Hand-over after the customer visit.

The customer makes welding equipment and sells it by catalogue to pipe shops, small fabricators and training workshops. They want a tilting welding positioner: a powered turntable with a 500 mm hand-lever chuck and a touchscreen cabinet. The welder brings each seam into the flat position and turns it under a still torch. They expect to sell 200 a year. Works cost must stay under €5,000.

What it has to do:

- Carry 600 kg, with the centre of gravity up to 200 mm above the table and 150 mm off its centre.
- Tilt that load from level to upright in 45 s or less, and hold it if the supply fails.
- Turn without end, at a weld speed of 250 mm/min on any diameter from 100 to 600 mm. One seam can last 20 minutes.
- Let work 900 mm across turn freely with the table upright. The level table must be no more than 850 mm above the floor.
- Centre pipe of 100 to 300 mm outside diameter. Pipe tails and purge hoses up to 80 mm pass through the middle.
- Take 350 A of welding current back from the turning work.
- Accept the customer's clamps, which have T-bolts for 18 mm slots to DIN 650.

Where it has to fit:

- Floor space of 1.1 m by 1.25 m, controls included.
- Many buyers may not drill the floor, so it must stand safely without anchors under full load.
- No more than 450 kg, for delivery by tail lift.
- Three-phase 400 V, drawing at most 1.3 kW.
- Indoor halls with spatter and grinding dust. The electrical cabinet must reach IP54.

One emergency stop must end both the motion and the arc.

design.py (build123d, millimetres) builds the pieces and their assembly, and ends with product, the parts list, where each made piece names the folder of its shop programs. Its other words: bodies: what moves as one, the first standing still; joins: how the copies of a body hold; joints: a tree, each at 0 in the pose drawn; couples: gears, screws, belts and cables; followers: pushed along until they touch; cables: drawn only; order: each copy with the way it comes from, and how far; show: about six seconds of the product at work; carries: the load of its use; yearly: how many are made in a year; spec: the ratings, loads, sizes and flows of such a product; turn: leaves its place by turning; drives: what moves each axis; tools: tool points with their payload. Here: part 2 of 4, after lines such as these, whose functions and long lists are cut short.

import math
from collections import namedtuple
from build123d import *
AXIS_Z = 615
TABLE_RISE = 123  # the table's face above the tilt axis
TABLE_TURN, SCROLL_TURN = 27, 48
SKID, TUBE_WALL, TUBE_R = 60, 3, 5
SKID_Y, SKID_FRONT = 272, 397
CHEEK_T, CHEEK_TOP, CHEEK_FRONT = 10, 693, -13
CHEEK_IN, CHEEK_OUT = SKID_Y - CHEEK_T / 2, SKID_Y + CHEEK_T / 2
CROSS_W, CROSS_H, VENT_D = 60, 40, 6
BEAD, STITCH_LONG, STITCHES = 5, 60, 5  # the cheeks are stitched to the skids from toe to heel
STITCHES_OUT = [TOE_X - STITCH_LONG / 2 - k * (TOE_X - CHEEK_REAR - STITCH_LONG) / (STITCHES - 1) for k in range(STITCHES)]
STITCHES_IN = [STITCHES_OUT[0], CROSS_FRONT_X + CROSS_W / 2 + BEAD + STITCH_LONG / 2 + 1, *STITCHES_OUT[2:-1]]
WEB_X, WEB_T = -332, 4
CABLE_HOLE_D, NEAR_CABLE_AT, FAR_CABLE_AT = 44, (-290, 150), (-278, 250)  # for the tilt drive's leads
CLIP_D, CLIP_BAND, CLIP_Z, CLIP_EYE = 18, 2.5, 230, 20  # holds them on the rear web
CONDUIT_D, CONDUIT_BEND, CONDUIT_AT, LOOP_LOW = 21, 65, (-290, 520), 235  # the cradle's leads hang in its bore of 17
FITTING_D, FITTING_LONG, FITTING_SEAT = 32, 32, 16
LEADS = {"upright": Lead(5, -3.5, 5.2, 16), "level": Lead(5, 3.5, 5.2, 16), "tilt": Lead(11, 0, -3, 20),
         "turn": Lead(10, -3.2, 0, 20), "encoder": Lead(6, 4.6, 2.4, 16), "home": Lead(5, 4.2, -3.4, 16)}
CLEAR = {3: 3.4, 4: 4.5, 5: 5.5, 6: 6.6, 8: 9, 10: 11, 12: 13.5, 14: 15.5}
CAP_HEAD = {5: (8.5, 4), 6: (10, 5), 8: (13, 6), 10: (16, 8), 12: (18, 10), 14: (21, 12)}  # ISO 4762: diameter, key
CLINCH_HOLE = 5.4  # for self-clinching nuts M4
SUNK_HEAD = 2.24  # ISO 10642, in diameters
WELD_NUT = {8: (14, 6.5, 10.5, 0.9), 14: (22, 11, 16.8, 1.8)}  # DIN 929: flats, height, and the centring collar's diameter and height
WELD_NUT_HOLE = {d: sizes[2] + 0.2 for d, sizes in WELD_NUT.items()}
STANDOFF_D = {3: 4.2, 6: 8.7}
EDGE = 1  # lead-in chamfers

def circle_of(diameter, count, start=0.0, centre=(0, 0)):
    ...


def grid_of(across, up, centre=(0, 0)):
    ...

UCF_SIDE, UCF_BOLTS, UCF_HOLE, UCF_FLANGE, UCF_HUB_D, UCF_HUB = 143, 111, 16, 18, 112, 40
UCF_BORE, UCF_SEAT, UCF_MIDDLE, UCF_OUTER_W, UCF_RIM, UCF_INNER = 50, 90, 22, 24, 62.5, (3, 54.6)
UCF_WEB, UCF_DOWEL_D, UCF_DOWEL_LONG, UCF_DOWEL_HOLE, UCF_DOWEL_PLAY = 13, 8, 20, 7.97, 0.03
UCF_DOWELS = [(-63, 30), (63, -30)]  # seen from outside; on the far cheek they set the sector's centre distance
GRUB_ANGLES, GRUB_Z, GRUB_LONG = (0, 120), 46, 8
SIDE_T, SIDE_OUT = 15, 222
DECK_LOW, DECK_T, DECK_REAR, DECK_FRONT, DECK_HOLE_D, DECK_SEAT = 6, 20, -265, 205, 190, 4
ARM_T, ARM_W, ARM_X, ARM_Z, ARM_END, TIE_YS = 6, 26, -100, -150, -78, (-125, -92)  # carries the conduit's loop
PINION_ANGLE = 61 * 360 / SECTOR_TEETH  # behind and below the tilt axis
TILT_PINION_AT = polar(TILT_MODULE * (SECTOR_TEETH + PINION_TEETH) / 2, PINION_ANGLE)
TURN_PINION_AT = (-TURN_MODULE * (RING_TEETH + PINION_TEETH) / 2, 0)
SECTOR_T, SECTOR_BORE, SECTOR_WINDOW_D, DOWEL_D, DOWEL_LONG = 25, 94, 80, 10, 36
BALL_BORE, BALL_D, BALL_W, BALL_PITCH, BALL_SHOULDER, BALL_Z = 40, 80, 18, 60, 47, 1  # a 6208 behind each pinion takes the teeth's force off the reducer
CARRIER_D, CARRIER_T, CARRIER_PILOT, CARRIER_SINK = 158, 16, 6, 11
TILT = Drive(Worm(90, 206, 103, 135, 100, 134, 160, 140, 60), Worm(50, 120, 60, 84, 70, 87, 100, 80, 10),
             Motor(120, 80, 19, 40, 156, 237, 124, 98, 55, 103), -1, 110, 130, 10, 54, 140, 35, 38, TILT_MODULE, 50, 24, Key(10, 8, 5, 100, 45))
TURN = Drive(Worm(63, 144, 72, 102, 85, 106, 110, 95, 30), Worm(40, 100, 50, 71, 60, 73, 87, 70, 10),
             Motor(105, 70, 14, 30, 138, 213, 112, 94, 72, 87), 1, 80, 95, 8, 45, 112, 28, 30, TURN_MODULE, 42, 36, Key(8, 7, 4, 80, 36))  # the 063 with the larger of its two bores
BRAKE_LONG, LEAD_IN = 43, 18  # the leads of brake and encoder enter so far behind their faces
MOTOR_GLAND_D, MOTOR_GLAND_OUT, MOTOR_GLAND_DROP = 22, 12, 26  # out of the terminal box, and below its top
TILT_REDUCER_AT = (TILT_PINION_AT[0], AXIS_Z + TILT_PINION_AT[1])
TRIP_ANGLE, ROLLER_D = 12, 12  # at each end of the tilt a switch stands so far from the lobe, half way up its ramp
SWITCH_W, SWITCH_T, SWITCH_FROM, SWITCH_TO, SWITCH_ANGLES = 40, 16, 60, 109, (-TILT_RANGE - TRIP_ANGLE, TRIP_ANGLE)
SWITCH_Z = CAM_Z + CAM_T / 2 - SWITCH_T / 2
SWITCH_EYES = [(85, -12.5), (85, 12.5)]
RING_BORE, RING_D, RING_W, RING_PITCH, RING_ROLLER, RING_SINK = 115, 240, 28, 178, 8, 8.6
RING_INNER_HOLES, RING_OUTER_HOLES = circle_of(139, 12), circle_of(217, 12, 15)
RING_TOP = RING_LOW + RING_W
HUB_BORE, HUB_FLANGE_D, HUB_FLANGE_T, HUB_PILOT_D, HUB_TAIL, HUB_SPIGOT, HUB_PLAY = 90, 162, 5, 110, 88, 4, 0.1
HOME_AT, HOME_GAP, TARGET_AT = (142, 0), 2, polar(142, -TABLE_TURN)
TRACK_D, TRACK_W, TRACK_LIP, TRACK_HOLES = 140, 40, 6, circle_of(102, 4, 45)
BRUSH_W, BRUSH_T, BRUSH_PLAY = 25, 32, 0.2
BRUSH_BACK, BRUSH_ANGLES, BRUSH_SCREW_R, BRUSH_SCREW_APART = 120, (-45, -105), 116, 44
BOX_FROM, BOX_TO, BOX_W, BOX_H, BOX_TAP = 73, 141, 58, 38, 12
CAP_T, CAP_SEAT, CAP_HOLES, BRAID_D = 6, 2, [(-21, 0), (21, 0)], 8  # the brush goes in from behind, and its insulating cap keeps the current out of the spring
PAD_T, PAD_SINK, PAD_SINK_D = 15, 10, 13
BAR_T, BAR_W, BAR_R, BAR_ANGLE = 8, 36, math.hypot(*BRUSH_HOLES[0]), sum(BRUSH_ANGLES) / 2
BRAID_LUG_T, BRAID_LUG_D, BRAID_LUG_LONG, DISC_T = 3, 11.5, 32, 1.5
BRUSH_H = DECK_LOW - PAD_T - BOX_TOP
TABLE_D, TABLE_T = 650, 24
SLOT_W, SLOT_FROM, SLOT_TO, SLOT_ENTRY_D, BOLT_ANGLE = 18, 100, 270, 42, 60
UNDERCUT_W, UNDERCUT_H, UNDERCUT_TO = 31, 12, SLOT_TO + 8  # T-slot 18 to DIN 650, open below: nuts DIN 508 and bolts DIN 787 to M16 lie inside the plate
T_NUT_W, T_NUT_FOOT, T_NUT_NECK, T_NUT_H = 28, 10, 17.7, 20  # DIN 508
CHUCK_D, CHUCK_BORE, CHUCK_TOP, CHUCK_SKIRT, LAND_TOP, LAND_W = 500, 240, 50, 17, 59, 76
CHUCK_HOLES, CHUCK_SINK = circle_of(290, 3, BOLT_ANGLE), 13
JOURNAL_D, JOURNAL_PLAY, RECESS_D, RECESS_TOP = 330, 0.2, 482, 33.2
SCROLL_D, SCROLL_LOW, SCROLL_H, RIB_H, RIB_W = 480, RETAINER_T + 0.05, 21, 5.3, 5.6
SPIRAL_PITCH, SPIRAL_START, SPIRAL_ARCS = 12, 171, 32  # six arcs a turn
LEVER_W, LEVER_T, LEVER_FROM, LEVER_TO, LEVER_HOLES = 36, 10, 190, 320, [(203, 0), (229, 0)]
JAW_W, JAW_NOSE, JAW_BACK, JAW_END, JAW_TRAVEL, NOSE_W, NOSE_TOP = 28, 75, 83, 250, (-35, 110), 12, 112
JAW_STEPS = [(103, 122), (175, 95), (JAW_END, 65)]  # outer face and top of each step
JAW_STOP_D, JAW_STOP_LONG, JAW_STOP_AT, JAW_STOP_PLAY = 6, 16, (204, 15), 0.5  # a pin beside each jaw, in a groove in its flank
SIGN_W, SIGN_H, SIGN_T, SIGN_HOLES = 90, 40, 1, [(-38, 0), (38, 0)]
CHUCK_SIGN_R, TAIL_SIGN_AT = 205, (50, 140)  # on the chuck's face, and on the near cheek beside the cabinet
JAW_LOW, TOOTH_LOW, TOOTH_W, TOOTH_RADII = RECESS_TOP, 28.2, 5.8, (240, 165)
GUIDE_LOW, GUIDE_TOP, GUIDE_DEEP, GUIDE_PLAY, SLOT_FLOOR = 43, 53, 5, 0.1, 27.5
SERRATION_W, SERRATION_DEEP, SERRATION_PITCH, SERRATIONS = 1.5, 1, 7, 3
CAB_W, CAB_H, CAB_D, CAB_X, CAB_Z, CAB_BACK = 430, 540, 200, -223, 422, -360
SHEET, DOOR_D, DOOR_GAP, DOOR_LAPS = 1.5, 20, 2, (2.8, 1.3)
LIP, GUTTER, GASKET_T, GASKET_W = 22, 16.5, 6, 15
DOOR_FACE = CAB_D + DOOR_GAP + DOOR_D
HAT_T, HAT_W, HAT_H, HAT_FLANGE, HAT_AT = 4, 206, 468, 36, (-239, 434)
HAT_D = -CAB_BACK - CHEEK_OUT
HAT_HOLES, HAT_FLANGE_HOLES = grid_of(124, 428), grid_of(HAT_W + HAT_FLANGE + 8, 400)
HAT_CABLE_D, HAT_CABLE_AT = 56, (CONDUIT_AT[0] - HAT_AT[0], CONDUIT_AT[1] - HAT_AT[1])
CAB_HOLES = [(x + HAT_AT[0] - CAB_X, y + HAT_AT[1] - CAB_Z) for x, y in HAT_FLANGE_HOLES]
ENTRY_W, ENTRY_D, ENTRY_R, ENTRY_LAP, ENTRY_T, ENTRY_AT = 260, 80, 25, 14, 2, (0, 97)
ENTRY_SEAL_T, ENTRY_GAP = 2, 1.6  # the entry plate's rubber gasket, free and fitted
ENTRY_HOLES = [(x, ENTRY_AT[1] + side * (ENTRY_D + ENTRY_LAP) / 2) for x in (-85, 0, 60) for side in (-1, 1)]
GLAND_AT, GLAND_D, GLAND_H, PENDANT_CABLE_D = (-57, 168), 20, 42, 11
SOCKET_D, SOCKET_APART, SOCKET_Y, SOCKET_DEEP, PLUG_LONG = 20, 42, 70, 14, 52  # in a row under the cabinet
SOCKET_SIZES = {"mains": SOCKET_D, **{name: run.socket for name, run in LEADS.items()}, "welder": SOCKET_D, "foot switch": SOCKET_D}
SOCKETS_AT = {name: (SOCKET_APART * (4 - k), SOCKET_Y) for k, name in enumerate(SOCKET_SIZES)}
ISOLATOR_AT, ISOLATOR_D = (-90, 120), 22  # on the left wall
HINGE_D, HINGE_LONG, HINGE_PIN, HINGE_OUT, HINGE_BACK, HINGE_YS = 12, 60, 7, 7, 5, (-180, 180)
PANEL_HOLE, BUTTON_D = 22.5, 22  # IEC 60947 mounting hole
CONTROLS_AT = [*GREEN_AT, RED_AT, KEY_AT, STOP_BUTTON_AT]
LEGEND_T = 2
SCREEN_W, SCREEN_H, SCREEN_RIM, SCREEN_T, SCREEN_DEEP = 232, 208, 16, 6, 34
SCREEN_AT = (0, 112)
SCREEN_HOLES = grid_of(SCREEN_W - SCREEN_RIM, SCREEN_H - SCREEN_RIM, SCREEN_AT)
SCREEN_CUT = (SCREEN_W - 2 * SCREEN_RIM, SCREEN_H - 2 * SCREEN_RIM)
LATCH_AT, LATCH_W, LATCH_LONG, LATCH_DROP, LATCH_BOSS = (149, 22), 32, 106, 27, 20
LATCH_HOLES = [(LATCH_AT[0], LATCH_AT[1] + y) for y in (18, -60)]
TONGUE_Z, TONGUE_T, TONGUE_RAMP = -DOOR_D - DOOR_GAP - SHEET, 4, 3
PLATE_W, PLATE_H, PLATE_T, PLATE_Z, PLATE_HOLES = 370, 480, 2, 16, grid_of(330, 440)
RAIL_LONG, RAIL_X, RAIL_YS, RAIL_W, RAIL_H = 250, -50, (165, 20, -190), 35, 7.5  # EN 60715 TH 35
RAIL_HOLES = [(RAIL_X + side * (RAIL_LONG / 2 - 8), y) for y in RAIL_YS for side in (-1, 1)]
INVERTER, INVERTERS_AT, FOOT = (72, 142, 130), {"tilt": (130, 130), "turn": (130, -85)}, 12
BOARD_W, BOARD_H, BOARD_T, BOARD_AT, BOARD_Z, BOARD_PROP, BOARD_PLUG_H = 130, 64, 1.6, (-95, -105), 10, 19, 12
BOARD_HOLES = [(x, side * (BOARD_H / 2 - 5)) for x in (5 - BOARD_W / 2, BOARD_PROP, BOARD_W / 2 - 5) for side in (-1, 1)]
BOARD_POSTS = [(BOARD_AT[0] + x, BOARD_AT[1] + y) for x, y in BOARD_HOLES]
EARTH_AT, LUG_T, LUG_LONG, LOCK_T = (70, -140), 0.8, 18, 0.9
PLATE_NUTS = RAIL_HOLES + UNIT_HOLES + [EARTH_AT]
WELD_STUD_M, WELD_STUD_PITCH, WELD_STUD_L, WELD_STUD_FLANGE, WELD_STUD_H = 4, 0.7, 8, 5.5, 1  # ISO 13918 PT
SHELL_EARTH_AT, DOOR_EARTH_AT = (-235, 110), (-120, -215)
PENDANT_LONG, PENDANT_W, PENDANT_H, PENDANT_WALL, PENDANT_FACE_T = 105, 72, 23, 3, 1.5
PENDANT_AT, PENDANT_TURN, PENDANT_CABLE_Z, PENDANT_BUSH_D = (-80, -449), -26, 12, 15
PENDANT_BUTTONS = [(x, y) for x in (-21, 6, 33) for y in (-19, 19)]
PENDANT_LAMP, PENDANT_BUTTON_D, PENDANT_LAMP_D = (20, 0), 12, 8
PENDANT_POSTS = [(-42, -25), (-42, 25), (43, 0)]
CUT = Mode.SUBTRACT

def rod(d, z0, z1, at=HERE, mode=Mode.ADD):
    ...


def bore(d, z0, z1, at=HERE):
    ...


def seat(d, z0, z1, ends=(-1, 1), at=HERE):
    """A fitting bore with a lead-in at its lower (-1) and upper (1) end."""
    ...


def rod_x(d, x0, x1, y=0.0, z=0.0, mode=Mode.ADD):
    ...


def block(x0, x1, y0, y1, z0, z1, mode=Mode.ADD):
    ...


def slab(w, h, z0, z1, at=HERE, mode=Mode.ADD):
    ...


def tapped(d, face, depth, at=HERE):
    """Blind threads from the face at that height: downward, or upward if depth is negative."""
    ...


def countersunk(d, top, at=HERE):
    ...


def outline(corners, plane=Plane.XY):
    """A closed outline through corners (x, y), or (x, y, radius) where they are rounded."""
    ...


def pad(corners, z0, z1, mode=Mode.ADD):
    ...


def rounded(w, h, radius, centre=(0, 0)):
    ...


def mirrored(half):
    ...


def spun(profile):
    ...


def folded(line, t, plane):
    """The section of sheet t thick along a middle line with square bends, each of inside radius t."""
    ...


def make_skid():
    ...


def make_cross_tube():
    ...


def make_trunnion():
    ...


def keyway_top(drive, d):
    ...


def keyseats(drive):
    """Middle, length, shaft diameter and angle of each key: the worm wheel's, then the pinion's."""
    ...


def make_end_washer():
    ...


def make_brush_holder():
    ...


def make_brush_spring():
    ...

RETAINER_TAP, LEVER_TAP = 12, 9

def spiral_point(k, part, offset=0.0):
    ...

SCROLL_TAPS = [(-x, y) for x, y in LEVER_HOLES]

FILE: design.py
def make_scroll():
    with BuildPart() as scroll:
        rod(SCROLL_D, 0, SCROLL_H - RIB_H)
        seat(JOURNAL_D, 0, SCROLL_H - RIB_H, [1])
        with BuildSketch(Plane.XY.offset(SCROLL_H - RIB_H)):
            with BuildLine():
                for k in range(SPIRAL_ARCS):
                    for flank in (-RIB_W / 2, RIB_W / 2):
                        ThreePointArc(*[spiral_point(k, part, flank) for part in (0, 0.5, 1)])
                for k, part in ((0, 0), (SPIRAL_ARCS - 1, 1)):
                    Line(spiral_point(k, part, -RIB_W / 2), spiral_point(k, part, RIB_W / 2))
            make_face()
        extrude(amount=RIB_H, dir=(0, 0, 1))
        tapped(6, 0, -LEVER_TAP, SCROLL_TAPS)
    return scroll.part


def make_lever():
    """Drawn with its underside up."""
    with BuildPart() as lever:
        pad([(LEVER_FROM, -LEVER_W / 2, 3), (LEVER_TO, -LEVER_W / 2, 15), (LEVER_TO, LEVER_W / 2, 15), (LEVER_FROM, LEVER_W / 2, 3)], 0, LEVER_T)
        countersunk(6, LEVER_T, LEVER_HOLES)
    return lever.part


def jaw_teeth(number):
    """The middles of a jaw's teeth: a third of a pitch further out from jaw to jaw."""
    first = SPIRAL_START + SPIRAL_PITCH * (0.5 + (120 * (number - 1) - SCROLL_TURN) / 360)
    places = [first + SPIRAL_PITCH * k for k in range(-10, 10)]
    return [x for x in places if JAW_BACK + TOOTH_W < x < JAW_END - TOOTH_W]


JAW_PLAN = [(JAW_NOSE, -NOSE_W / 2), (JAW_BACK, -JAW_W / 2), (JAW_END, -JAW_W / 2), (JAW_END, JAW_W / 2), (JAW_BACK, JAW_W / 2), (JAW_NOSE, NOSE_W / 2)]
SERRATION_AT = [(x, top - SERRATION_PITCH * k) for x, top in JAW_STEPS[:2] for k in range(1, SERRATIONS + 1)]


def jaw(number):
    with BuildPart() as part:
        pad(JAW_PLAN, JAW_LOW, JAW_STEPS[0][1])
        block(JAW_NOSE, JAW_BACK, -JAW_W, JAW_W, NOSE_TOP, JAW_STEPS[0][1], CUT)
        for (x, _), (_, top) in zip(JAW_STEPS, JAW_STEPS[1:]):
            block(x, JAW_END, -JAW_W, JAW_W, top, JAW_STEPS[0][1], CUT)
        for x, z in SERRATION_AT:
            block(x - SERRATION_DEEP, x, -JAW_W, JAW_W, z, z + SERRATION_W, CUT)
        slab(2 * JAW_END, 2 * GUIDE_DEEP, GUIDE_LOW, GUIDE_TOP, [(JAW_END / 2, side * JAW_W / 2) for side in (-1, 1)], CUT)
        with BuildSketch(mode=Mode.PRIVATE) as tooth:  # each flank is curved to pass the whole spiral
            Rectangle(2 * TOOTH_W, JAW_W)
            with Locations((TOOTH_W / 2 - TOOTH_RADII[1], 0)):
                Circle(TOOTH_RADII[1], mode=Mode.INTERSECT)
            with Locations((-TOOTH_W / 2 - TOOTH_RADII[0], 0)):
                Circle(TOOTH_RADII[0], mode=CUT)
        with BuildSketch(Plane.XY.offset(TOOTH_LOW)):
            with Locations(*[(x, 0) for x in jaw_teeth(number)]):
                add(tooth.sketch)
        extrude(amount=JAW_LOW - TOOTH_LOW)
        (x, y), reach = JAW_STOP_AT, JAW_STOP_D / 2 + JAW_STOP_PLAY
        block(x - JAW_TRAVEL[1] - reach, x - JAW_TRAVEL[0] + reach, y - reach, JAW_W, TOOTH_LOW, GUIDE_LOW, CUT)  # the stop pin's groove
    return part.part


def make_first_jaw():
    return jaw(1)


def make_second_jaw():
    return jaw(2)


def make_third_jaw():
    return jaw(3)


# ======== Cabinet: z = 0 is its back


HAT_LINE = mirrored([(HAT_W / 2 - HAT_T / 2, HAT_T / 2), (HAT_W / 2 - HAT_T / 2, HAT_D - HAT_T / 2), (HAT_W / 2 + HAT_FLANGE, HAT_D - HAT_T / 2)])
SHELL_LINE = mirrored([(CAB_W / 2 - SHEET / 2, SHEET / 2), (CAB_W / 2 - SHEET / 2, CAB_D - SHEET / 2), (CAB_W / 2 - LIP + SHEET / 2, CAB_D - SHEET / 2),
                       (CAB_W / 2 - LIP + SHEET / 2, CAB_D + GUTTER)])
LID_LINE = [(CAB_D - 20, SHEET / 2), (CAB_D - SHEET / 2, SHEET / 2), (CAB_D - SHEET / 2, LIP - SHEET / 2), (CAB_D + GUTTER, LIP - SHEET / 2)]
LID_PLATE = [(SHEET - CAB_W / 2, SHEET, SHEET), (CAB_W / 2 - SHEET, SHEET, SHEET), (CAB_W / 2 - SHEET, CAB_D - 2 * SHEET), (SHEET - CAB_W / 2, CAB_D - 2 * SHEET)]
GUTTER_H, LID_LIP_W = CAB_H - 2 * LIP + 2 * SHEET, CAB_W - 2 * LIP


def make_cabinet_bracket():
    with BuildPart() as hat:
        extrude(folded(HAT_LINE, HAT_T, Plane.XZ), HAT_H / 2, both=True)
        bore(CLEAR[10], 0, HAT_T, HAT_HOLES)
        bore(HAT_CABLE_D, 0, HAT_T, [HAT_CABLE_AT])
        bore(WELD_NUT_HOLE[8], HAT_D - HAT_T, HAT_D, HAT_FLANGE_HOLES)
    return hat.part


def make_cabinet_shell():
    with BuildPart() as shell:
        extrude(folded(SHELL_LINE, SHEET, Plane.XZ), CAB_H / 2, both=True)
        slab(CAB_W - 2 * LIP + 4 * SHEET, CAB_H - GUTTER_H, CAB_D - SHEET, CAB_D + GUTTER, [(0, -CAB_H / 2), (0, CAB_H / 2)], CUT)
        bore(CLEAR[8], 0, SHEET, CAB_HOLES)
        bore(STANDOFF_D[6], 0, SHEET, PLATE_HOLES)
        rod_x(PANEL_HOLE, -CAB_W / 2, SHEET - CAB_W / 2, *ISOLATOR_AT, mode=CUT)
    return shell.part


def lid_plate():
    """Top and bottom: z = 0 is the outside, and y runs to the door."""
    pad(LID_PLATE, 0, SHEET)
    extrude(folded(LID_LINE, SHEET, Plane.YZ), LID_LIP_W / 2, both=True)


def make_cabinet_top():
    with BuildPart() as top:
        lid_plate()
        pad(rounded(ENTRY_W, ENTRY_D, ENTRY_R, ENTRY_AT), 0, SHEET, CUT)
        bore(CLEAR[4], 0, SHEET, ENTRY_HOLES)
        bore(GLAND_D + 0.5, 0, SHEET, [GLAND_AT])
    return top.part


def make_cabinet_bottom():
    with BuildPart() as bottom:
        lid_plate()
        for name, d in SOCKET_SIZES.items():
            bore(d + 0.5, 0, SHEET, [SOCKETS_AT[name]])
    return bottom.part


ENTRY_OUTLINE = rounded(ENTRY_W + 2 * ENTRY_LAP, ENTRY_D + 2 * ENTRY_LAP, ENTRY_R, ENTRY_AT)


def make_entry_plate():
    with BuildPart() as plate:
        pad(ENTRY_OUTLINE, 0, ENTRY_T)
        bore(CLINCH_HOLE, 0, ENTRY_T, ENTRY_HOLES)
    return plate.part


def make_entry_gasket():
    with BuildPart() as gasket:
        pad(ENTRY_OUTLINE, 0, ENTRY_SEAL_T)
        pad(rounded(ENTRY_W, ENTRY_D, ENTRY_R, ENTRY_AT), 0, ENTRY_SEAL_T, CUT)
        bore(CLEAR[4], 0, ENTRY_SEAL_T, ENTRY_HOLES)
    return gasket.part


def door_line(size):
    return mirrored([(size / 2 - SHEET / 2, -SHEET / 2), (size / 2 - SHEET / 2, -DOOR_D)])


def make_door():
    """z = 0 is its face."""
    with BuildPart() as door:
        extrude(folded(door_line(CAB_W), SHEET, Plane.XZ), CAB_H / 2 - 2 * SHEET, both=True)
        extrude(folded(door_line(CAB_H), SHEET, Plane.YZ), CAB_W / 2 - 2 * SHEET, both=True)
        w, h = CAB_W - SHEET, CAB_H - SHEET  # the flanges lap at the corners
        slab(SHEET, CAB_H - 4 * SHEET + 2 * DOOR_LAPS[0], -DOOR_D, -2 * SHEET, [(-w / 2, 0), (w / 2, 0)])
        slab(CAB_W - 4 * SHEET + 2 * DOOR_LAPS[1], SHEET, -DOOR_D, -2 * SHEET, [(0, -h / 2), (0, h / 2)])
        slab(*SCREEN_CUT, -SHEET, 0, [SCREEN_AT], CUT)
        bore(PANEL_HOLE, -SHEET, 0, CONTROLS_AT)
        bore(LATCH_BOSS + 0.5, -SHEET, 0, [LATCH_AT])
        bore(CLEAR[4], -SHEET, 0, SCREEN_HOLES + LATCH_HOLES)
    return door.part


def make_backplate():
    with BuildPart() as plate:
        pad(rounded(PLATE_W, PLATE_H, 5), 0, PLATE_T)
        bore(CLEAR[6], 0, PLATE_T, PLATE_HOLES)
        bore(CLINCH_HOLE, 0, PLATE_T, PLATE_NUTS)
        bore(STANDOFF_D[3], 0, PLATE_T, BOARD_POSTS)
    return plate.part


def make_relay_board():
    with BuildPart() as board:
        slab(BOARD_W, BOARD_H, 0, BOARD_T)
        bore(3.2, 0, BOARD_T, BOARD_HOLES)
    return board.part


def make_pendant_case():
    with BuildPart() as case:
        pad(rounded(PENDANT_LONG, PENDANT_W, 3), 0, PENDANT_H)
        pad(rounded(PENDANT_LONG - 2 * PENDANT_WALL, PENDANT_W - 2 * PENDANT_WALL, 2), PENDANT_WALL, PENDANT_H, CUT)
        rod(11, 0, PENDANT_H + PENDANT_FACE_T - 16, PENDANT_POSTS)
        bore(3.6, 0, PENDANT_H, PENDANT_POSTS)
        bore(6.5, 0, 4, PENDANT_POSTS)
        rod_x(PENDANT_BUSH_D, -PENDANT_LONG / 2, PENDANT_WALL - PENDANT_LONG / 2, z=PENDANT_CABLE_Z, mode=CUT)
    return case.part


def make_pendant_face():
    with BuildPart() as face:
        pad(rounded(PENDANT_LONG - 2, PENDANT_W - 2, 2), 0, PENDANT_FACE_T)
        bore(PENDANT_BUTTON_D + 0.2, 0, PENDANT_FACE_T, PENDANT_BUTTONS)
        bore(PENDANT_LAMP_D + 0.2, 0, PENDANT_FACE_T, [PENDANT_LAMP])
        bore(STANDOFF_D[3], 0, PENDANT_FACE_T, PENDANT_POSTS)
    return face.part


# ======== Bought: fasteners


def hexagon(flats, z0, z1, mode=Mode.ADD):
    pad(circle_of(flats / math.cos(math.pi / 6), 6), z0, z1, mode)


def cap_screw(d, length):
    head, key = CAP_HEAD[d]
    with BuildPart() as screw:
        spun([(0, -length), (d / 2, -length), (d / 2, 0), (head / 2, 0), (head / 2, 0.9 * d), (head / 2 - 0.1 * d, d), (0, d)])
        hexagon(key, 0.45 * d, d, CUT)
    return screw.part


def sunk_screw(d, length):
    with BuildPart() as screw:
        spun([(0, -length), (d / 2, -length), (d / 2, (1 - SUNK_HEAD) * d / 2), (SUNK_HEAD * d / 2, 0), (0, 0)])
        hexagon(0.63 * d, -0.4 * d, 0, CUT)
    return screw.part


def pan_screw(d, length):
    head, high = {3: (5.6, 2.4), 4: (8, 3.1)}[d]
    with BuildPart() as screw:
        spun([(0, -length), (d / 2, -length), (d / 2, 0), (head / 2, 0), (head / 2, high, high / 2), (0, high)])
        slab(d, d / 5, high / 2, high, mode=CUT)
        slab(d / 5, d, high / 2, high, mode=CUT)
    return screw.part


def hex_bolt(d, length, flats, high):
    with BuildPart() as bolt:
        hexagon(flats, 0, high)
        rod(d, -length, 0)
    return bolt.part


def nut(d, flats, high):
    with BuildPart() as part:
        hexagon(flats, 0, high)
        bore(d, 0, high)
    return part.part


def weld_nut(d):
    flats, high, collar, collar_high = WELD_NUT[d]
    with BuildPart() as part:
        hexagon(flats, 0, high)
        rod(collar, -collar_high, 0)
        bore(d, -collar_high, high)
    return part.part


def make_t_nut():
    """z = 0 bears under the slot's lips."""
    with BuildPart() as part:
        slab(T_NUT_W, T_NUT_W, -T_NUT_FOOT, 0)
        chamfer(part.edges().filter_by(Axis.X).group_by(Axis.Z)[0], 1.6)
        slab(T_NUT_W, T_NUT_NECK, 0, T_NUT_H - T_NUT_FOOT)
        bore(12, -T_NUT_FOOT, T_NUT_H - T_NUT_FOOT)
    return part.part


def sleeve(inside, outside, high):
    with BuildPart() as part:
        rod(outside, 0, high)
        bore(inside, 0, high)
    return part.part


def make_clinch_nut():
    with BuildPart() as part:
        rod(CLINCH_HOLE, -0.9, 0)
        rod(7.9, 0, 2)
        bore(4, -0.9, 2)
    return part.part


def make_earth_stud():
    with BuildPart() as stud:
        rod(WELD_STUD_FLANGE, 0, WELD_STUD_H)
        chamfer(stud.edges().group_by(Axis.Z)[-1], 0.25 * WELD_STUD_H)
        rod(WELD_STUD_M - 0.66 * WELD_STUD_PITCH, 0, 2)  # where the rolled thread runs out
        rod(WELD_STUD_M, 2, WELD_STUD_L)
        chamfer(stud.edges().group_by(Axis.Z)[-1], 0.6 * WELD_STUD_PITCH)
    return stud.part


def make_grub_screw():
    with BuildPart() as screw:
        rod(8, -GRUB_LONG, 0)
        hexagon(4, -4, 0, CUT)
    return screw.part


def dowel_pin(d, length):
    with BuildPart() as dowel:
        rod(d, 0, length)
        chamfer(dowel.edges().filter_by(GeomType.CIRCLE), 1)
    return dowel.part


def parallel_key(drive, length):
    with BuildPart() as key:
        with BuildSketch(Plane.YZ):
            SlotOverall(length, drive.key.w, rotation=90)
        extrude(amount=drive.key.h)
    return key.part


def grommet(wall):
    groove, lip, inside = CABLE_HOLE_D / 2, CABLE_HOLE_D / 2 + 3, CABLE_HOLE_D / 2 - 3
    with BuildPart() as ring:
        spun([(inside, -2), (lip, -2), (lip, 0), (groove, 0), (groove, wall), (lip, wall), (lip, wall + 2), (inside, wall + 2)])
    return ring.part


def make_cable_tie():
    """Drawn tight round the arm and the conduit under it."""
    def loop(out):
        return [(-ARM_W / 2 - out, ARM_T + out), (-ARM_W / 2 - out, -CONDUIT_D - out, 10 + out), (ARM_W / 2 + out, -CONDUIT_D - out, 10 + out), (ARM_W / 2 + out, ARM_T + out)]

    with BuildPart() as tie:
        extrude(outline(loop(1.3), Plane.XZ), 2.4, both=True)
        extrude(outline(loop(0), Plane.XZ), 2.4, both=True, mode=CUT)
        slab(7, 8, ARM_T + 1, ARM_T + 6)
    return tie.part


def make_cable_clip():
    """z = 0 is the web, and the origin its screw."""
    with BuildPart() as clip:
        rod_x(CLIP_D + 2 * CLIP_BAND, -6, 6, -CLIP_EYE, CLIP_D / 2 + CLIP_BAND)
        block(-6, 6, -CLIP_EYE, 7, 0, 2)
        rod_x(CLIP_D, -6, 6, -CLIP_EYE, CLIP_D / 2 + CLIP_BAND, CUT)
        bore(CLEAR[5], 0, 2)
    return clip.part


def make_conduit_fitting():
    with BuildPart() as fitting:
        rod(FITTING_D, -CHEEK_T - 8, 0)
        hexagon(36, 0, 8)
        rod(30, 8, FITTING_LONG)
        bore(CONDUIT_D + 0.4, -CHEEK_T - 8, FITTING_LONG)
    return fitting.part


def make_braid_lug():
    with BuildPart() as lug:
        rod(15, 0, BRAID_LUG_T)
        block(0, 14, -7.5, 7.5, 0, BRAID_LUG_T)
        rod_x(BRAID_LUG_D, 12, BRAID_LUG_LONG, z=BRAID_LUG_D / 2)
        bore(6.4, 0, BRAID_LUG_T)
    return lug.part


def make_earth_lug():
    with BuildPart() as lug:
        rod(8, 0, LUG_T)
        block(-8, 0, -2.2, 2.2, 0, LUG_T)
        rod_x(4.6, -LUG_LONG, -7, z=2.3)
        bore(4.3, 0, LUG_T)
    return lug.part


def make_stitch_weld():
    """A convex fillet in the corner along x."""
    with BuildPart() as bead:
        with BuildSketch():
            SlotOverall(STITCH_LONG, 2 * BEAD)
            split(bisect_by=Plane.XZ, keep=Keep.BOTTOM)
        revolve(axis=Axis.X, revolution_arc=90)
    return bead.part


def make_tube_weld():
    """Up the sides and over the top of a cross tube's end; z = 0 is the cheek."""
    with BuildPart() as bead:
        extrude(outline(rounded(CROSS_W + 2 * BEAD, CROSS_H + 2 * BEAD, TUBE_R + BEAD)), BEAD - 1, dir=(0, 0, 1))
        fillet(bead.edges().group_by(Axis.Z)[-1], BEAD - 1.5)
        pad(rounded(CROSS_W, CROSS_H, TUBE_R), 0, BEAD, CUT)
        block(-CROSS_W, CROSS_W, -CROSS_H, TUBE_R - CROSS_H / 2, 0, BEAD, CUT)
    return bead.part


def make_corner_sealant():
    """A bead inside a front corner of the cabinet, pressed through the gap between lips and gutters."""
    gutter = [(-LIP / 2, -SHEET / 2), (SHEET / 2 - LIP, -SHEET / 2), (SHEET / 2 - LIP, GUTTER)]
    with BuildPart() as bead:
        block(-LIP - 3, -SHEET, -LIP - 3, -SHEET, -SHEET - 4, -SHEET)
        block(-LIP - 3, 2 * SHEET - LIP, -LIP - 3, 2 * SHEET - LIP, -SHEET, 2 * SHEET)
        extrude(folded(gutter, SHEET, Plane.XZ.offset(LIP - SHEET)), LIP, dir=(0, -1, 0), mode=CUT)
        extrude(folded(gutter, SHEET, Plane.YZ.offset(-LIP)), LIP, dir=(-1, 0, 0), mode=CUT)
    return bead.part


# ======== Bought: bearings


def make_bearing_housing():
    with BuildPart() as housing:
        lug = UCF_SIDE - UCF_BOLTS - 4
        with BuildSketch():  # raised lugs for the screws, ribbed to the hub
            for angle in (45, 135):
                SlotCenterToCenter(math.hypot(UCF_BOLTS, UCF_BOLTS), lug, rotation=angle)
        extrude(amount=UCF_FLANGE)
        fillet(housing.edges().group_by(Axis.Z)[-1], 2)
        pad(rounded(UCF_SIDE, UCF_SIDE, (UCF_SIDE - UCF_BOLTS) / 2), 0, UCF_WEB)
        spun([(0, UCF_WEB), (UCF_HUB_D / 2, UCF_WEB), (0.46 * UCF_HUB_D, UCF_HUB, 3), (0, UCF_HUB)])
        rod_x(7, 0, UCF_HUB_D / 2 + 4, z=30)  # grease nipple
        rod_x(4.4, 0, UCF_HUB_D / 2 + 9, z=30)
        with Locations((0, 0, UCF_MIDDLE)):
            Sphere(UCF_SEAT / 2 + 0.05, mode=CUT)
        bore(0.8 * UCF_SIDE, 0, UCF_FLANGE / 2)
        bore(UCF_HOLE, 0, UCF_FLANGE, grid_of(UCF_BOLTS, UCF_BOLTS))
        bore(UCF_DOWEL_D + UCF_DOWEL_PLAY, 0, UCF_WEB, [(y, -x) for x, y in UCF_DOWELS])
    return housing.part


def make_bearing_outer_ring():
    with BuildPart() as ring:
        with Locations((0, 0, UCF_MIDDLE)):
            Sphere(UCF_SEAT / 2)
        rod(2 * UCF_SEAT, UCF_MIDDLE - UCF_OUTER_W / 2, UCF_MIDDLE + UCF_OUTER_W / 2, mode=Mode.INTERSECT)
        bore(UCF_RIM + 0.1, 0, UCF_HUB)
    return ring.part


def make_bearing_inner_ring():
    with BuildPart() as ring:
        rod(UCF_RIM, *UCF_INNER)
        chamfer(ring.edges().filter_by(GeomType.CIRCLE), 0.6)
        seat(UCF_BORE, *UCF_INNER)
        with PolarLocations(0, 2, 0, 2 * GRUB_ANGLES[1]):
            rod_x(8, 0, UCF_RIM, z=GRUB_Z, mode=CUT)
    return ring.part


def ball_track(play):
    land, mid = BALL_PITCH / 2 - 4 + play, BALL_W / 2
    return [(land, 0), (land, mid - 5), (land + 5, mid), (land, mid + 5), (land, BALL_W)]


def make_ball_inner_ring():
    with BuildPart() as ring:
        spun([(BALL_BORE / 2, 0), *ball_track(0), (BALL_BORE / 2, BALL_W)])
    return ring.part


def make_ball_outer_ring():
    with BuildPart() as ring:
        spun([(BALL_D / 2, EDGE), (BALL_D / 2 - EDGE, 0), *ball_track(0.05), (BALL_D / 2 - EDGE, BALL_W), (BALL_D / 2, BALL_W - EDGE)])
    return ring.part


def make_roller_outer_ring():
    track, mid = RING_PITCH / 2 + 0.25, RING_W / 2
    with BuildPart() as ring:
        spun([(track, 0), (RING_D / 2 - EDGE, 0), (RING_D / 2, EDGE), (RING_D / 2, RING_W), (track, RING_W), (track, mid + RING_ROLLER), (track + RING_ROLLER, mid), (track, mid - RING_ROLLER)])
        bore(CLEAR[8], 0, RING_W, RING_OUTER_HOLES)
        bore(14, RING_W - RING_SINK, RING_W, RING_OUTER_HOLES)
    return ring.part


def make_roller_inner_ring():
    track, mid = RING_PITCH / 2, RING_W / 2
    with BuildPart() as ring:
        spun([(RING_BORE / 2, 0), (track, 0), (track, mid - RING_ROLLER), (track + RING_ROLLER, mid), (track, mid + RING_ROLLER), (track, RING_W),
              (RING_BORE / 2 + EDGE, RING_W), (RING_BORE / 2, RING_W - EDGE)])
        bore(8, 0, RING_W, RING_INNER_HOLES)
    return ring.part


# ======== Bought: gearmotors. In a worm box the wheel turns about z, and the worm lies along x above it; teeth and bearings are not drawn


def worm_sizes(box):
    """Diameters of the worm, the wheel and the worm's journals."""
    worm = round(0.5 * box.centres)
    return worm, 2 * box.centres - worm - 1, round(0.4 * box.centres)


def worm_box(box, flange):
    worm, wheel, journal = worm_sizes(box)
    half = box.length / 2
    pad([(-half, -box.foot, 12), (half, -box.foot, 12), (half, box.crown, 12), (-half, box.crown, 12)], -box.width / 2, box.width / 2)
    for z in range(-2, 3):  # cooling grooves round the crown and the foot
        slab(box.length, 10, z * box.width / 6 - 2.5, z * box.width / 6 + 2.5, [(0, box.crown), (0, -box.foot)], CUT)
    rod(box.boss, -box.faces / 2, box.faces / 2)
    rod_x(box.width - 8, 0, box.neck, box.centres)
    rod_x(flange, box.neck - 8, box.neck, box.centres)
    bore(wheel + 8, -0.3 * box.width, 0.3 * box.width)  # oil room
    rod_x(worm + 12, 20 - half, half - 20, box.centres, mode=CUT)
    rod_x(journal + 0.1, 6 - half, box.neck, box.centres, mode=CUT)


def reducer_case(drive):
    box = drive.main
    with BuildPart() as case:
        worm_box(box, drive.first.boss)
        rod(drive.spigot, -drive.hub_long / 2, drive.hub_long / 2)
        bore(drive.hub + 0.1, -box.faces, box.faces)
        bore(worm_sizes(box)[1] + 8, -0.3 * box.width, 0.3 * box.width)
        bore(drive.bolt, -box.faces / 2, 2 * drive.bolt - box.faces / 2, circle_of(drive.bolts, 8, 22.5))
        bore(drive.bolt, box.faces / 2 - 2 * drive.bolt, box.faces / 2, circle_of(drive.bolts, 8, 22.5))
    return case.part


def first_case(drive):
    box = drive.first
    with BuildPart() as case:
        worm_box(box, drive.motor.flange)
        bore(worm_sizes(drive.main)[2] + 0.1, -box.faces, box.faces)
        rod_x(drive.motor.shaft + 8.1, box.neck - drive.motor.shaft_long - 6, box.neck, box.centres, mode=CUT)
        rod_x(drive.motor.spigot, box.neck - 3, box.neck, box.centres, mode=CUT)
    return case.part


def output_wheel(drive):
    """z = 0 is the end of its hollow shaft."""
    _, wheel, _ = worm_sizes(drive.main)
    with BuildPart() as part:
        rod(drive.hub, -drive.hub_long, 0)
        rod(wheel, -drive.hub_long / 2 - 0.18 * drive.main.width, -drive.hub_long / 2 + 0.18 * drive.main.width)
        seat(drive.bore, -drive.hub_long, 0)
        block(0, keyway_top(drive, drive.bore), -drive.key.w / 2, drive.key.w / 2, -drive.hub_long, 0, CUT)
    return part.part


def middle_shaft(drive):
    """The main worm, with the first stage's wheel on its end."""
    worm, _, journal = worm_sizes(drive.main)
    first = drive.main.neck + drive.first.faces / 2
    with BuildPart() as shaft:
        rod_x(journal, 7 - drive.main.length / 2, first + drive.first.faces / 2)
        rod_x(worm, -0.25 * drive.main.length, 0.25 * drive.main.length)
        rod_x(worm_sizes(drive.first)[1], first - 0.18 * drive.first.width, first + 0.18 * drive.first.width)
    return shaft.part


def input_worm(drive):
    box, motor = drive.first, drive.motor
    worm, _, journal = worm_sizes(box)
    with BuildPart() as shaft:
        rod_x(journal, 7 - box.length / 2, box.neck - 4)
        rod_x(worm, -0.25 * box.length, 0.25 * box.length)
        rod_x(motor.shaft + 8, box.neck - motor.shaft_long - 5, box.neck - 4)
        rod_x(motor.shaft, box.neck - motor.shaft_long, box.neck, mode=CUT)
    return shaft.part


def motor_body(motor):
    """The finned part's two ends; the flange's face is z = 0 and the shaft points up."""
    return -round(0.27 * motor.body), round(0.4 * motor.body) - motor.length


def terminal_box_z(motor):
    return motor_body(motor)[0] - 0.6 * motor.box

def motor_stator(motor):
    front, back = motor_body(motor)
    with BuildPart() as stator:
        with BuildSketch(Plane.XY.offset(back)):
            Circle(0.44 * motor.body)
            with PolarLocations(0.45 * motor.body, 28):
                Rectangle(0.098 * motor.body, 3)
        extrude(amount=front - back)
        rod(0.96 * motor.body, front - 14, front)
        rod(0.94 * motor.body, back, back + 8)
        rod(motor.flange, front, 0)
        rod(motor.spigot, 0, 2.5)
        middle = terminal_box_z(motor)
        block(-motor.box / 2, motor.box / 2, 0.3 * motor.body, motor.box_top - 8, middle - motor.box / 2, middle + motor.box / 2)
        block(-motor.box / 2 - 2, motor.box / 2 + 2, motor.box_top - 8, motor.box_top, middle - motor.box / 2 - 2, middle + motor.box / 2 + 2)
        if motor is TURN.motor:  # its cable gland faces the drive end, so that the lead passes behind the table's bore
            rod(MOTOR_GLAND_D, middle, middle + motor.box / 2 + MOTOR_GLAND_OUT, [(0, motor.box_top - MOTOR_GLAND_DROP)])
        else:  # a cable gland and a blind plug
            rod_x(MOTOR_GLAND_D, -motor.box / 2 - MOTOR_GLAND_OUT, motor.box / 2 + MOTOR_GLAND_OUT, motor.box_top - MOTOR_GLAND_DROP, middle)
        rod(12, middle - motor.box / 2 - 10, middle, [(0, motor.box_top - 24)])  # gland of the brake's lead
        bore(0.8 * motor.body, back + 14, front - 6)
        bore(motor.shaft + 0.1, back, 3)
    return stator.part


def motor_winding(motor):
    front, back = motor_body(motor)
    with BuildPart() as winding:
        rod(0.7 * motor.body, back + 18, front - 10)
        rod(0.8 * motor.body, back + 34, front - 26)
        bore(0.48 * motor.body + 0.6, back, front)
    return winding.part


def motor_rotor(motor):
    front, back = motor_body(motor)
    fan = back - motor.extra - 22
    with BuildPart() as rotor:
        rod(motor.shaft, fan - 22, motor.shaft_long)
        rod(0.48 * motor.body, back + 30, front - 22)
        rod(0.2 * motor.body, fan - 22, fan)
        with PolarLocations(0.22 * motor.body, 7):
            slab(0.3 * motor.body, 3, fan - 22, fan)
    return rotor.part


def motor_cowl(motor):
    back, end = motor_body(motor)[1], -motor.length - motor.extra
    with BuildPart() as cowl:
        spun([(0, end), (motor.body / 2, end, 8), (motor.body / 2, back), (0.46 * motor.body, back), (0.46 * motor.body, back - 3),
              (motor.body / 2 - 1.5, back - 3), (motor.body / 2 - 1.5, end + 1.5, 6.5), (0, end + 1.5)])
        with Locations(Rot(0, 0, 90)):
            rod_x(8, 0, motor.body, z=back - LEAD_IN, mode=CUT)  # for the brake's lead
        if motor is TURN.motor:
            rod_x(8, -motor.body, 0, z=back - BRAKE_LONG - LEAD_IN, mode=CUT)  # for the encoder's
        for k in range(-4, 5):  # air grille
            slab(6, 1.8 * math.sqrt((0.4 * motor.body) ** 2 - (11 * k) ** 2), end, end + 2, [(11 * k, 0)], CUT)
    return cowl.part


def motor_brake(motor):
    """Magnet body, armature and friction disc, under the motor's cowl."""
    with BuildPart() as brake:
        rod(motor.brake, -BRAKE_LONG, -14)
        rod(motor.brake - 26, -14, -6)
        rod(motor.brake, -6, 0)
        rod(9, -14, -6, circle_of(motor.brake - 13, 3))
        bore(motor.shaft + 0.2, -BRAKE_LONG, 0)
    return brake.part


def make_encoder():
    with BuildPart() as encoder:
        rod(58, -32, -4)
        slab(76, 16, -4, 0)
        bore(TURN.motor.shaft + 0.2, -32, 0)
    return encoder.part


# ======== Bought: switches and sensors


def make_limit_switch():
    """Its plunger points at the origin."""
    with BuildPart() as switch:
        block(SWITCH_FROM + 12, SWITCH_TO, -SWITCH_W / 2, SWITCH_W / 2, 0, SWITCH_T)
        rod_x(SWITCH_T - 1, SWITCH_FROM, SWITCH_TO, z=SWITCH_T / 2)
        rod_x(10.1, SWITCH_FROM, SWITCH_FROM + 20, z=SWITCH_T / 2, mode=CUT)
        bore(5.2, 0, SWITCH_T, SWITCH_EYES)
    return switch.part


def make_plunger():
    with BuildPart() as plunger:
        rod(ROLLER_D, -2.5, 2.5, [(ROLLER_D / 2, 0)])
        rod_x(10, ROLLER_D / 2, 34)
    return plunger.part


def make_home_switch():
    with BuildPart() as switch:
        rod(12, -60, 0)
    return switch.part


def make_brush():
    with BuildPart() as brush:
        block(TRACK_D / 2 - 5, BRUSH_BACK, -BRUSH_W / 2, BRUSH_W / 2, -BRUSH_T / 2, BRUSH_T / 2)
        bore(TRACK_D, -BRUSH_T, BRUSH_T)
    return brush.part


# ======== Bought: the door's fittings; z = 0 is the panel's face


def make_button_collar():
    with BuildPart() as collar:
        spun([(9, -16), (BUTTON_D / 2, -16), (BUTTON_D / 2, 0), (15.5, 0), (15.5, 7, 1), (9, 7)])
    return collar.part


def make_button_cap():
    with BuildPart() as cap:
        spun([(0, -10), (9, -10), (9, 7), (15, 7), (15, 13, 2), (11, 13), (10.5, 12.2), (0, 12.2)])
    return cap.part


def make_mushroom():
    with BuildPart() as cap:
        spun([(0, -10), (9, -10), (9, 7), (14, 7), (14, 10), (16, 10), (16, 27), (21, 30), (21, 35, 2), (0, 37)])
    return cap.part


def make_key_barrel():
    with BuildPart() as barrel:
        spun([(0, -10), (9, -10), (9, 7), (14, 7), (14, 13, 1.5), (0, 13)])
        extrude(outline([(-4, 13), (4, 13), (4, 18), (10, 22, 3), (10, 40, 6), (-10, 40, 6), (-10, 22, 3), (-4, 18)], Plane.XZ), 2, both=True)
    return barrel.part


def make_sign():
    with BuildPart() as sign:
        pad(rounded(SIGN_W, SIGN_H, 3), 0, SIGN_T)
        bore(CLEAR[4], 0, SIGN_T, SIGN_HOLES)
    return sign.part


def make_legend_plate():
    with BuildPart() as plate:
        pad([(-17, -17, 8), (17, -17, 8), (17, 33, 3), (-17, 33, 3)], 0, LEGEND_T)
        bore(PANEL_HOLE, 0, LEGEND_T)
        slab(26, 10, 0, LEGEND_T, [(0, 24)], CUT)
    return plate.part


def contact_block(w, h, deep):
    """A ring nut that carries the contacts, behind the panel."""
    with BuildPart() as contacts:
        rod(30, -18, 0)
        slab(w, h, -deep, -18)
        bore(BUTTON_D, -18, 0)
        with GridLocations(w / 2, h - 12, 2, 2):
            bore(7, -deep, 4 - deep)
    return contacts.part


def make_isolator_handle():
    with BuildPart() as handle:
        pad(rounded(64, 64, 4), 0, 5)
        rod(54, 5, 14)
        pad(rounded(12, 52, 5), 14, 30)
        rod(ISOLATOR_D, -16, 0)
    return handle.part


def make_screen_case():
    with BuildPart() as case:
        pad(rounded(SCREEN_W, SCREEN_H, 4), 0, SCREEN_T)
        chamfer(case.edges().group_by(Axis.Z)[-1], 1.5)
        slab(SCREEN_CUT[0] - 2, SCREEN_CUT[1] - 2, -SCREEN_DEEP, 0)
        slab(*SCREEN_CUT, SCREEN_T - 3, SCREEN_T, mode=CUT)
        bore(4, 0, 5, [(x - SCREEN_AT[0], y - SCREEN_AT[1]) for x, y in SCREEN_HOLES])
    return case.part


def make_screen_glass():
    with BuildPart() as glass:
        slab(SCREEN_CUT[0] - 2.4, SCREEN_CUT[1] - 2.4, SCREEN_T - 3, SCREEN_T - 1.5)
    return glass.part


def make_latch_body():
    with BuildPart() as body:
        pad(rounded(LATCH_W, LATCH_LONG, LATCH_W / 2 - 1, (0, -LATCH_DROP)), 0, 6)
        fillet(body.edges().group_by(Axis.Z)[-1], 2.5)
        rod(LATCH_BOSS, TONGUE_Z + 0.2, 0)
        bore(12.1, TONGUE_Z, 6)
        bore(4, 0, 5, [(0, y - LATCH_AT[1]) for _, y in LATCH_HOLES])
    return body.part


def make_latch_handle():
    with BuildPart() as handle:
        pad(rounded(21, 74, 10, (0, -LATCH_DROP)), 6.1, 9)
        fillet(handle.edges().group_by(Axis.Z)[-1], 1.2)
        bore(14, 8, 9, [(0, -50)])  # the lock's barrel
        slab(1.5, 8, 7, 9, [(0, -50)], CUT)
        rod(12, TONGUE_Z, 7)
        slab(8, 8, TONGUE_Z - TONGUE_T + 0.2, TONGUE_Z)
        bore(5, TONGUE_Z - TONGUE_T, TONGUE_Z + 10)
    return handle.part


def make_latch_tongue():
    with BuildPart() as tongue:
        corners = [(-11, -10, 8), (58, -10, 8), (58, 10, 8), (-11, 10, 8)]
        pad(corners, -TONGUE_T, -TONGUE_RAMP)
        extrude(outline(corners, Plane.XY.offset(-TONGUE_RAMP)), TONGUE_RAMP, taper=60)  # a ramp all round draws the door onto its gasket
        slab(8.1, 8.1, -TONGUE_T, 0, mode=CUT)
    return tongue.part


def hinge_half(upper):
    """Half a bullet hinge with its welding leaf; the pin stands in the lower half."""
    side, r = (1 if upper else -1), HINGE_D / 2
    with BuildPart() as half:
        spun([(0, 0), (r, 0), (r, side * HINGE_LONG / 2, 4), (0, side * HINGE_LONG / 2)])
        door_edge = -HINGE_BACK - DOOR_GAP
        leaf = [(2, 0), (r - 1, 0), (HINGE_OUT, door_edge), (HINGE_OUT, door_edge - 15), (HINGE_OUT - 3, door_edge - 15), (HINGE_OUT - 3, door_edge)]
        pad(leaf if upper else grid_of(3, 17, (HINGE_OUT - 1.5, 8.5)), *sorted((side, side * (HINGE_LONG / 2 - 5))))
        if upper:
            bore(HINGE_PIN + 0.1, 0, 20)
        else:
            rod(HINGE_PIN, 0, 16)
    return half.part


def make_gasket():
    w, h = CAB_W - 2 * LIP + SHEET, CAB_H - 2 * LIP + SHEET
    with BuildPart() as gasket:
        slab(w + GASKET_W, h + GASKET_W, -GASKET_T, 0)
        slab(w - GASKET_W, h - GASKET_W, -GASKET_T, 0, mode=CUT)
    return gasket.part


def make_gland():
    r = PENDANT_CABLE_D / 2
    with BuildPart() as gland:
        spun([(r, -10), (GLAND_D / 2, -10), (GLAND_D / 2, 0), (12.5, 0), (14.5, 9, 8), (14.5, 20, 10), (7.5, 26), (7, GLAND_H), (r, GLAND_H)])
    return gland.part


def panel_socket(poles):
    with BuildPart() as socket:
        rod(SOCKET_D, -SOCKET_DEEP, 0)
        rod(27, 0, 3)
        rod(22, 3, 14)
        bore(18, 3, 14)
        rod(2, 3, 11, circle_of(10, poles))
    return socket.part


def lead_socket(d):
    with BuildPart() as socket:
        rod(d, -SOCKET_DEEP, 14)
        rod(d + 7, 0, 3)
        bore(d - 4, 5, 14)
        block(0, d / 2 - 1, -1, 1, 5, 14, CUT)  # keyway
    return socket.part


def lead_plug(d):
    """Drawn home in its socket, with the coupling nut screwed on."""
    with BuildPart() as plug:
        spun([(d / 2, 5), (d / 2 + 3.5, 5), (d / 2 + 3.5, 19), (d / 2, 20), (d / 2, 40), (d / 2 - 2.5, 43), (d / 2 - 2.5, PLUG_LONG), (0, PLUG_LONG),
              (0, 5.2), (d / 2 - 2.1, 5.2), (d / 2 - 2.1, 14), (d / 2, 14)])
        block(0, d / 2 - 1.2, -0.9, 0.9, 6, 14)  # key
    return plug.part


def pendant_control(d, head):
    with BuildPart() as control:
        spun([(0, -15), (d / 2, -15), (d / 2, 0), (head / 2, 0), (head / 2, 1.5), (d / 2, 3), (d / 2, 6, 2.5), (0, 6)])
    return control.part


def make_pendant_bush():
    with BuildPart() as bush:
        spun([(PENDANT_CABLE_D / 2, -9), (PENDANT_BUSH_D / 2, -9), (PENDANT_BUSH_D / 2, 0), (9.5, 0), (8, 8), (PENDANT_CABLE_D / 2, 8)])
    return bush.part


# ======== Bought: control gear; z = 0 is the backplate's face


def make_rail():
    line = mirrored([(13, 0.5), (13, RAIL_H - 0.5), (RAIL_W / 2, RAIL_H - 0.5)])
    with BuildPart() as rail:
        extrude(folded(line, 1, Plane.YZ), RAIL_LONG / 2, both=True)
        bore(5.2, 0, 1, [(x - RAIL_X, 0) for x, _ in RAIL_HOLES[:2]])
    return rail.part


def rail_gear(gear):
    """A stepped case with a row of terminal screws above and below, clipped over the rail's edges."""
    top, shoulder = RAIL_H + gear.d, RAIL_H + 0.7 * gear.d
    with BuildPart() as case:
        slab(gear.w, gear.h, RAIL_H - 3, shoulder)
        slab(gear.w, 0.5 * gear.h, shoulder, top)
        slab(gear.w, RAIL_W - 1.2, RAIL_H - 3, RAIL_H, mode=CUT)
        slab(gear.w, RAIL_W + 0.1, RAIL_H - 1.05, RAIL_H, mode=CUT)
        step = gear.w / gear.poles
        with GridLocations(step, 0.75 * gear.h, gear.poles, 2):
            bore(min(0.6 * step, 7), shoulder - 5, shoulder)
    return case.part


def make_inverter():
    w, h, deep = INVERTER
    with BuildPart() as case:
        slab(w, h, 0, deep)
        slab(w / 2, h + 2 * FOOT, 0, 2)
        bore(CLEAR[4], 0, 2, [(0, side * (h + FOOT) / 2) for side in (-1, 1)])
        slab(4, h, 4, 34, [(8 * k, 0) for k in range(-3, 4)], CUT)  # heat sink
        slab(w - 16, 50, deep, deep + 4, [(0, h / 4)])  # keypad
    return case.part


# ======== Places

OVER = Rot(180, 0, 0)


def frame_at(origin, x_dir, z_dir):
    return Location(Plane(origin, x_dir, z_dir))


def upright(y, x=0.0, z=0.0):
    """x forward, y up, z toward the cabinet."""
    return frame_at((x, y, z), (1, 0, 0), (0, -1, 0))


def on(place, points, z, turn=Location()):
    return [place * Pos(x, y, z) * turn for x, y in points]


def spot(place, x=0.0, y=0.0, z=0.0):
    return [round(v, 3) for v in (place * Pos(x, y, z)).position]


def way(place, x, y, z):
    return [round(v, 6) for v in (place * Pos(x, y, z)).position - place.position]


STITCH_WELDS = [Pos(x, side * SKID_Y + face * CHEEK_T / 2, SKID) * Rot(0, 0, 90 - 90 * face)
                for side in (-1, 1) for face, xs in ((side, STITCHES_OUT), (-side, STITCHES_IN)) for x in xs]
CRADLE = Pos(0, 0, AXIS_Z)
DECK = CRADLE * Pos(0, 0, DECK_LOW)
ARM = CRADLE * Pos(ARM_X, 0, ARM_Z)
NEAR = upright(-CHEEK_OUT, z=AXIS_Z)
FAR = frame_at((0, CHEEK_OUT, AXIS_Z), (-1, 0, 0), (0, 1, 0))
TRUNNIONS = [outside * Pos(0, 0, SIDE_OUT - CHEEK_OUT) for outside in (NEAR, FAR)]
SECTOR = upright(SIDE_OUT + SECTOR_T, z=AXIS_Z)
CARRIER = upright(CHEEK_IN, *TILT_REDUCER_AT)
HOOD = CARRIER * Pos(0, 0, CARRIER_T) * Rot(0, 0, PINION_ANGLE)
SPINDLE = CRADLE * Pos(0, 0, RING_TOP) * Rot(0, 0, TABLE_TURN)
GEAR = SPINDLE * Pos(0, 0, HUB_FLANGE_T)
TRACK = SPINDLE * Pos(0, 0, -HUB_TAIL - TRACK_LIP)
TABLE = CRADLE * Pos(0, 0, TABLE_RISE) * Rot(0, 0, TABLE_TURN)
SCROLL = TABLE * Pos(0, 0, SCROLL_LOW) * Rot(0, 0, SCROLL_TURN)
JAWS = [TABLE * Rot(0, 0, 120 * k) for k in range(3)]
CHUCK_SIGN = TABLE * Rot(0, 0, BOLT_ANGLE) * Pos(CHUCK_SIGN_R, 0, CHUCK_TOP) * Rot(0, 0, 90)
TAIL_SIGN = upright(-CHEEK_OUT, *TAIL_SIGN_AT)
BRUSHES = [CRADLE * Pos(0, 0, BRUSH_H) * Rot(0, 0, angle) for angle in BRUSH_ANGLES]
BAR = CRADLE * Pos(0, 0, DECK_LOW - PAD_T - BOX_H - BAR_T)
BRUSH_CAPS = [place * frame_at((BOX_TO + CAP_T, 0, 0), (0, -1, 0), (-1, 0, 0)) for place in BRUSHES]
BRAID_LUGS = [BAR * Rot(0, 0, angle) * Pos(BAR_R, 0, 0) * OVER for angle in BRUSH_ANGLES]
T_NUTS = [TABLE * Rot(0, 0, BOLT_ANGLE + 120 * k) * Pos(math.hypot(*CHUCK_HOLES[0]), 0, UNDERCUT_H - TABLE_T) for k in range(3)]
FITTING = upright(-CHEEK_IN, *CONDUIT_AT) * OVER
CLIP = frame_at((WEB_X + WEB_T, 0, CLIP_Z + CLIP_EYE), (0, 1, 0), (1, 0, 0))
SWITCHES = [FAR * Pos(0, 0, SWITCH_Z) * Rot(0, 0, angle) for angle in SWITCH_ANGLES]
HOME = CRADLE * Pos(*HOME_AT, RING_TOP + HUB_FLANGE_T - 6 - HOME_GAP)
HAT = upright(-CHEEK_OUT, *HAT_AT)
CABINET = upright(CAB_BACK, CAB_X, CAB_Z)
DOOR = CABINET * Pos(0, 0, DOOR_FACE)
PLATE = CABINET * Pos(0, 0, PLATE_Z + PLATE_T)
CAB_TOP = frame_at((CAB_X, CAB_BACK, CAB_Z + CAB_H / 2), (1, 0, 0), (0, 0, -1))
CAB_BOTTOM = frame_at((CAB_X, CAB_BACK, CAB_Z - CAB_H / 2), (-1, 0, 0), (0, 0, 1))
SOCKETS = {name: CAB_BOTTOM * Pos(*at) * OVER for name, at in SOCKETS_AT.items()}
MOTOR_SOCKETS, SENSOR_SOCKETS = [[SOCKETS[name] for name, run in LEADS.items() if run.socket == d] for d in (20, 16)]
USER_SOCKETS = [SOCKETS["foot switch"], SOCKETS["welder"]]
GLAND = CAB_TOP * Pos(*GLAND_AT) * OVER
ISOLATOR = CABINET * Pos(-CAB_W / 2, *ISOLATOR_AT) * Rot(0, -90, 0)
HINGES = [Pos(spot(CABINET, -CAB_W / 2 - HINGE_OUT, y, CAB_D - HINGE_BACK)) for y in HINGE_YS]
LATCH = DOOR * Pos(*LATCH_AT)
STUDS = [CABINET * Pos(SHEET - CAB_W / 2, *SHELL_EARTH_AT) * Rot(0, 90, 0) * Rot(0, 0, 180), DOOR * Pos(*DOOR_EARTH_AT, -SHEET) * OVER]
LUGS_AT = [PLATE * Pos(*EARTH_AT), *[stud * Pos(0, 0, WELD_STUD_H) for stud in STUDS]]
ENTRY = CAB_TOP * Pos(0, 0, SHEET + ENTRY_GAP)
BOARD = PLATE * Pos(*BOARD_AT, BOARD_Z - PLATE_T)
PENDANT = Pos(*PENDANT_AT, CAB_Z + CAB_H / 2) * Rot(0, 0, PENDANT_TURN)
PENDANT_FACE = PENDANT * Pos(0, 0, PENDANT_H + PENDANT_FACE_T)
Chain = namedtuple("Chain", "case middle first worm motor shaft")


def chain(drive, case, shaft, box_turn):
    middle = case * Pos(0, drive.main.centres, 0)
    first = middle * frame_at((drive.main.neck + drive.first.faces / 2, 0, 0), (0, drive.way, 0), (drive.way, 0, 0))
    worm = first * Pos(0, drive.first.centres, 0)
    return Chain(case, middle, first, worm, worm * Pos(drive.first.neck, 0, 0) * Rot(0, -90, 0) * Rot(0, 0, box_turn), shaft)


TILTER = chain(TILT, FAR * Pos(-TILT_PINION_AT[0], TILT_PINION_AT[1], TILT.main.faces / 2),
               upright(CHEEK_OUT + (TILT.main.faces - TILT.hub_long) / 2, *TILT_REDUCER_AT) * Rot(0, 0, PINION_ANGLE), 90)
TURNER = chain(TURN, DECK * frame_at((*TURN_PINION_AT, -TURN.main.faces / 2), (0, 1, 0), (0, 0, -1)),
               DECK * Pos(*TURN_PINION_AT, (TURN.hub_long - TURN.main.faces) / 2) * Rot(0, 0, 180), 0)
DRIVES = [(TILT, TILTER), (TURN, TURNER)]
WASHERS = [place for drive, c in DRIVES for place in (c.shaft * Pos(0, 0, -drive.hub_long) * OVER, c.shaft * Pos(0, 0, drive.collar + drive.face))]


def key_at(drive, c, k):
    middle, _, d, angle = keyseats(drive)[k]
    return c.shaft * Rot(0, 0, angle) * Pos(d / 2 - drive.key.seat, 0, middle)


def on_rail(gear):
    return PLATE * Pos(gear.x, RAIL_YS[gear.row], 0)


if __name__ == "__main__":
    skid, cross_tube, trunnion, end_washer = make_skid(), make_cross_tube(), make_trunnion(), make_end_washer()
    housing, outer_ring, inner_ring = make_bearing_housing(), make_bearing_outer_ring(), make_bearing_inner_ring()
    holder, brush, spring, switch, plunger = make_brush_holder(), make_brush(), make_brush_spring(), make_limit_switch(), make_plunger()
    collar, cap, legend, contacts, inverter = make_button_collar(), make_button_cap(), make_legend_plate(), contact_block(30, 44, 48), make_inverter()
    button, rail, socket, dowel = pendant_control(PENDANT_BUTTON_D, 18), make_rail(), panel_socket(2), dowel_pin(DOWEL_D, DOWEL_LONG)
    grub, cheek_grommet, lower_hinge, upper_hinge = make_grub_screw(), grommet(CHEEK_T), hinge_half(False), hinge_half(True)
    ball_inner, ball_outer, clinch, stud, lug = make_ball_inner_ring(), make_ball_outer_ring(), make_clinch_nut(), make_earth_stud(), make_earth_lug()
    M = {size: cap_screw(*size) for size in ((5, 8), (5, 10), (5, 16), (5, 25), (6, 10), (6, 12), (6, 16), (6, 30), (6, 65), (8, 16), (8, 25), (8, 30), (8, 35), (8, 50), (10, 16), (10, 30), (10, 40), (12, 55), (14, 40))}
    SUNK = {size: sunk_screw(*size) for size in ((6, 16), (6, 20), (8, 25))}
    PAN = {size: pan_screw(*size) for size in ((3, 6), (3, 10), (4, 6), (4, 8))}
    bearing_nut, nut6, nut12, thin12, nut20 = weld_nut(14), nut(6, 10, 5.2), nut(12, 18, 10.8), nut(12, 18, 6), nut(20, 24, 5)
    bracket_nut, nut4, tie, sealant = weld_nut(8), nut(4, 7, 3.2), make_cable_tie(), make_corner_sealant()
    lock4, lock5, washer6, washer8, lock10 = sleeve(4.1, 7.6, LOCK_T), sleeve(5.1, 8.8, 1.6), sleeve(6.4, 12, 1.6), sleeve(8, 16, 2), sleeve(10.2, 16, 2.5)
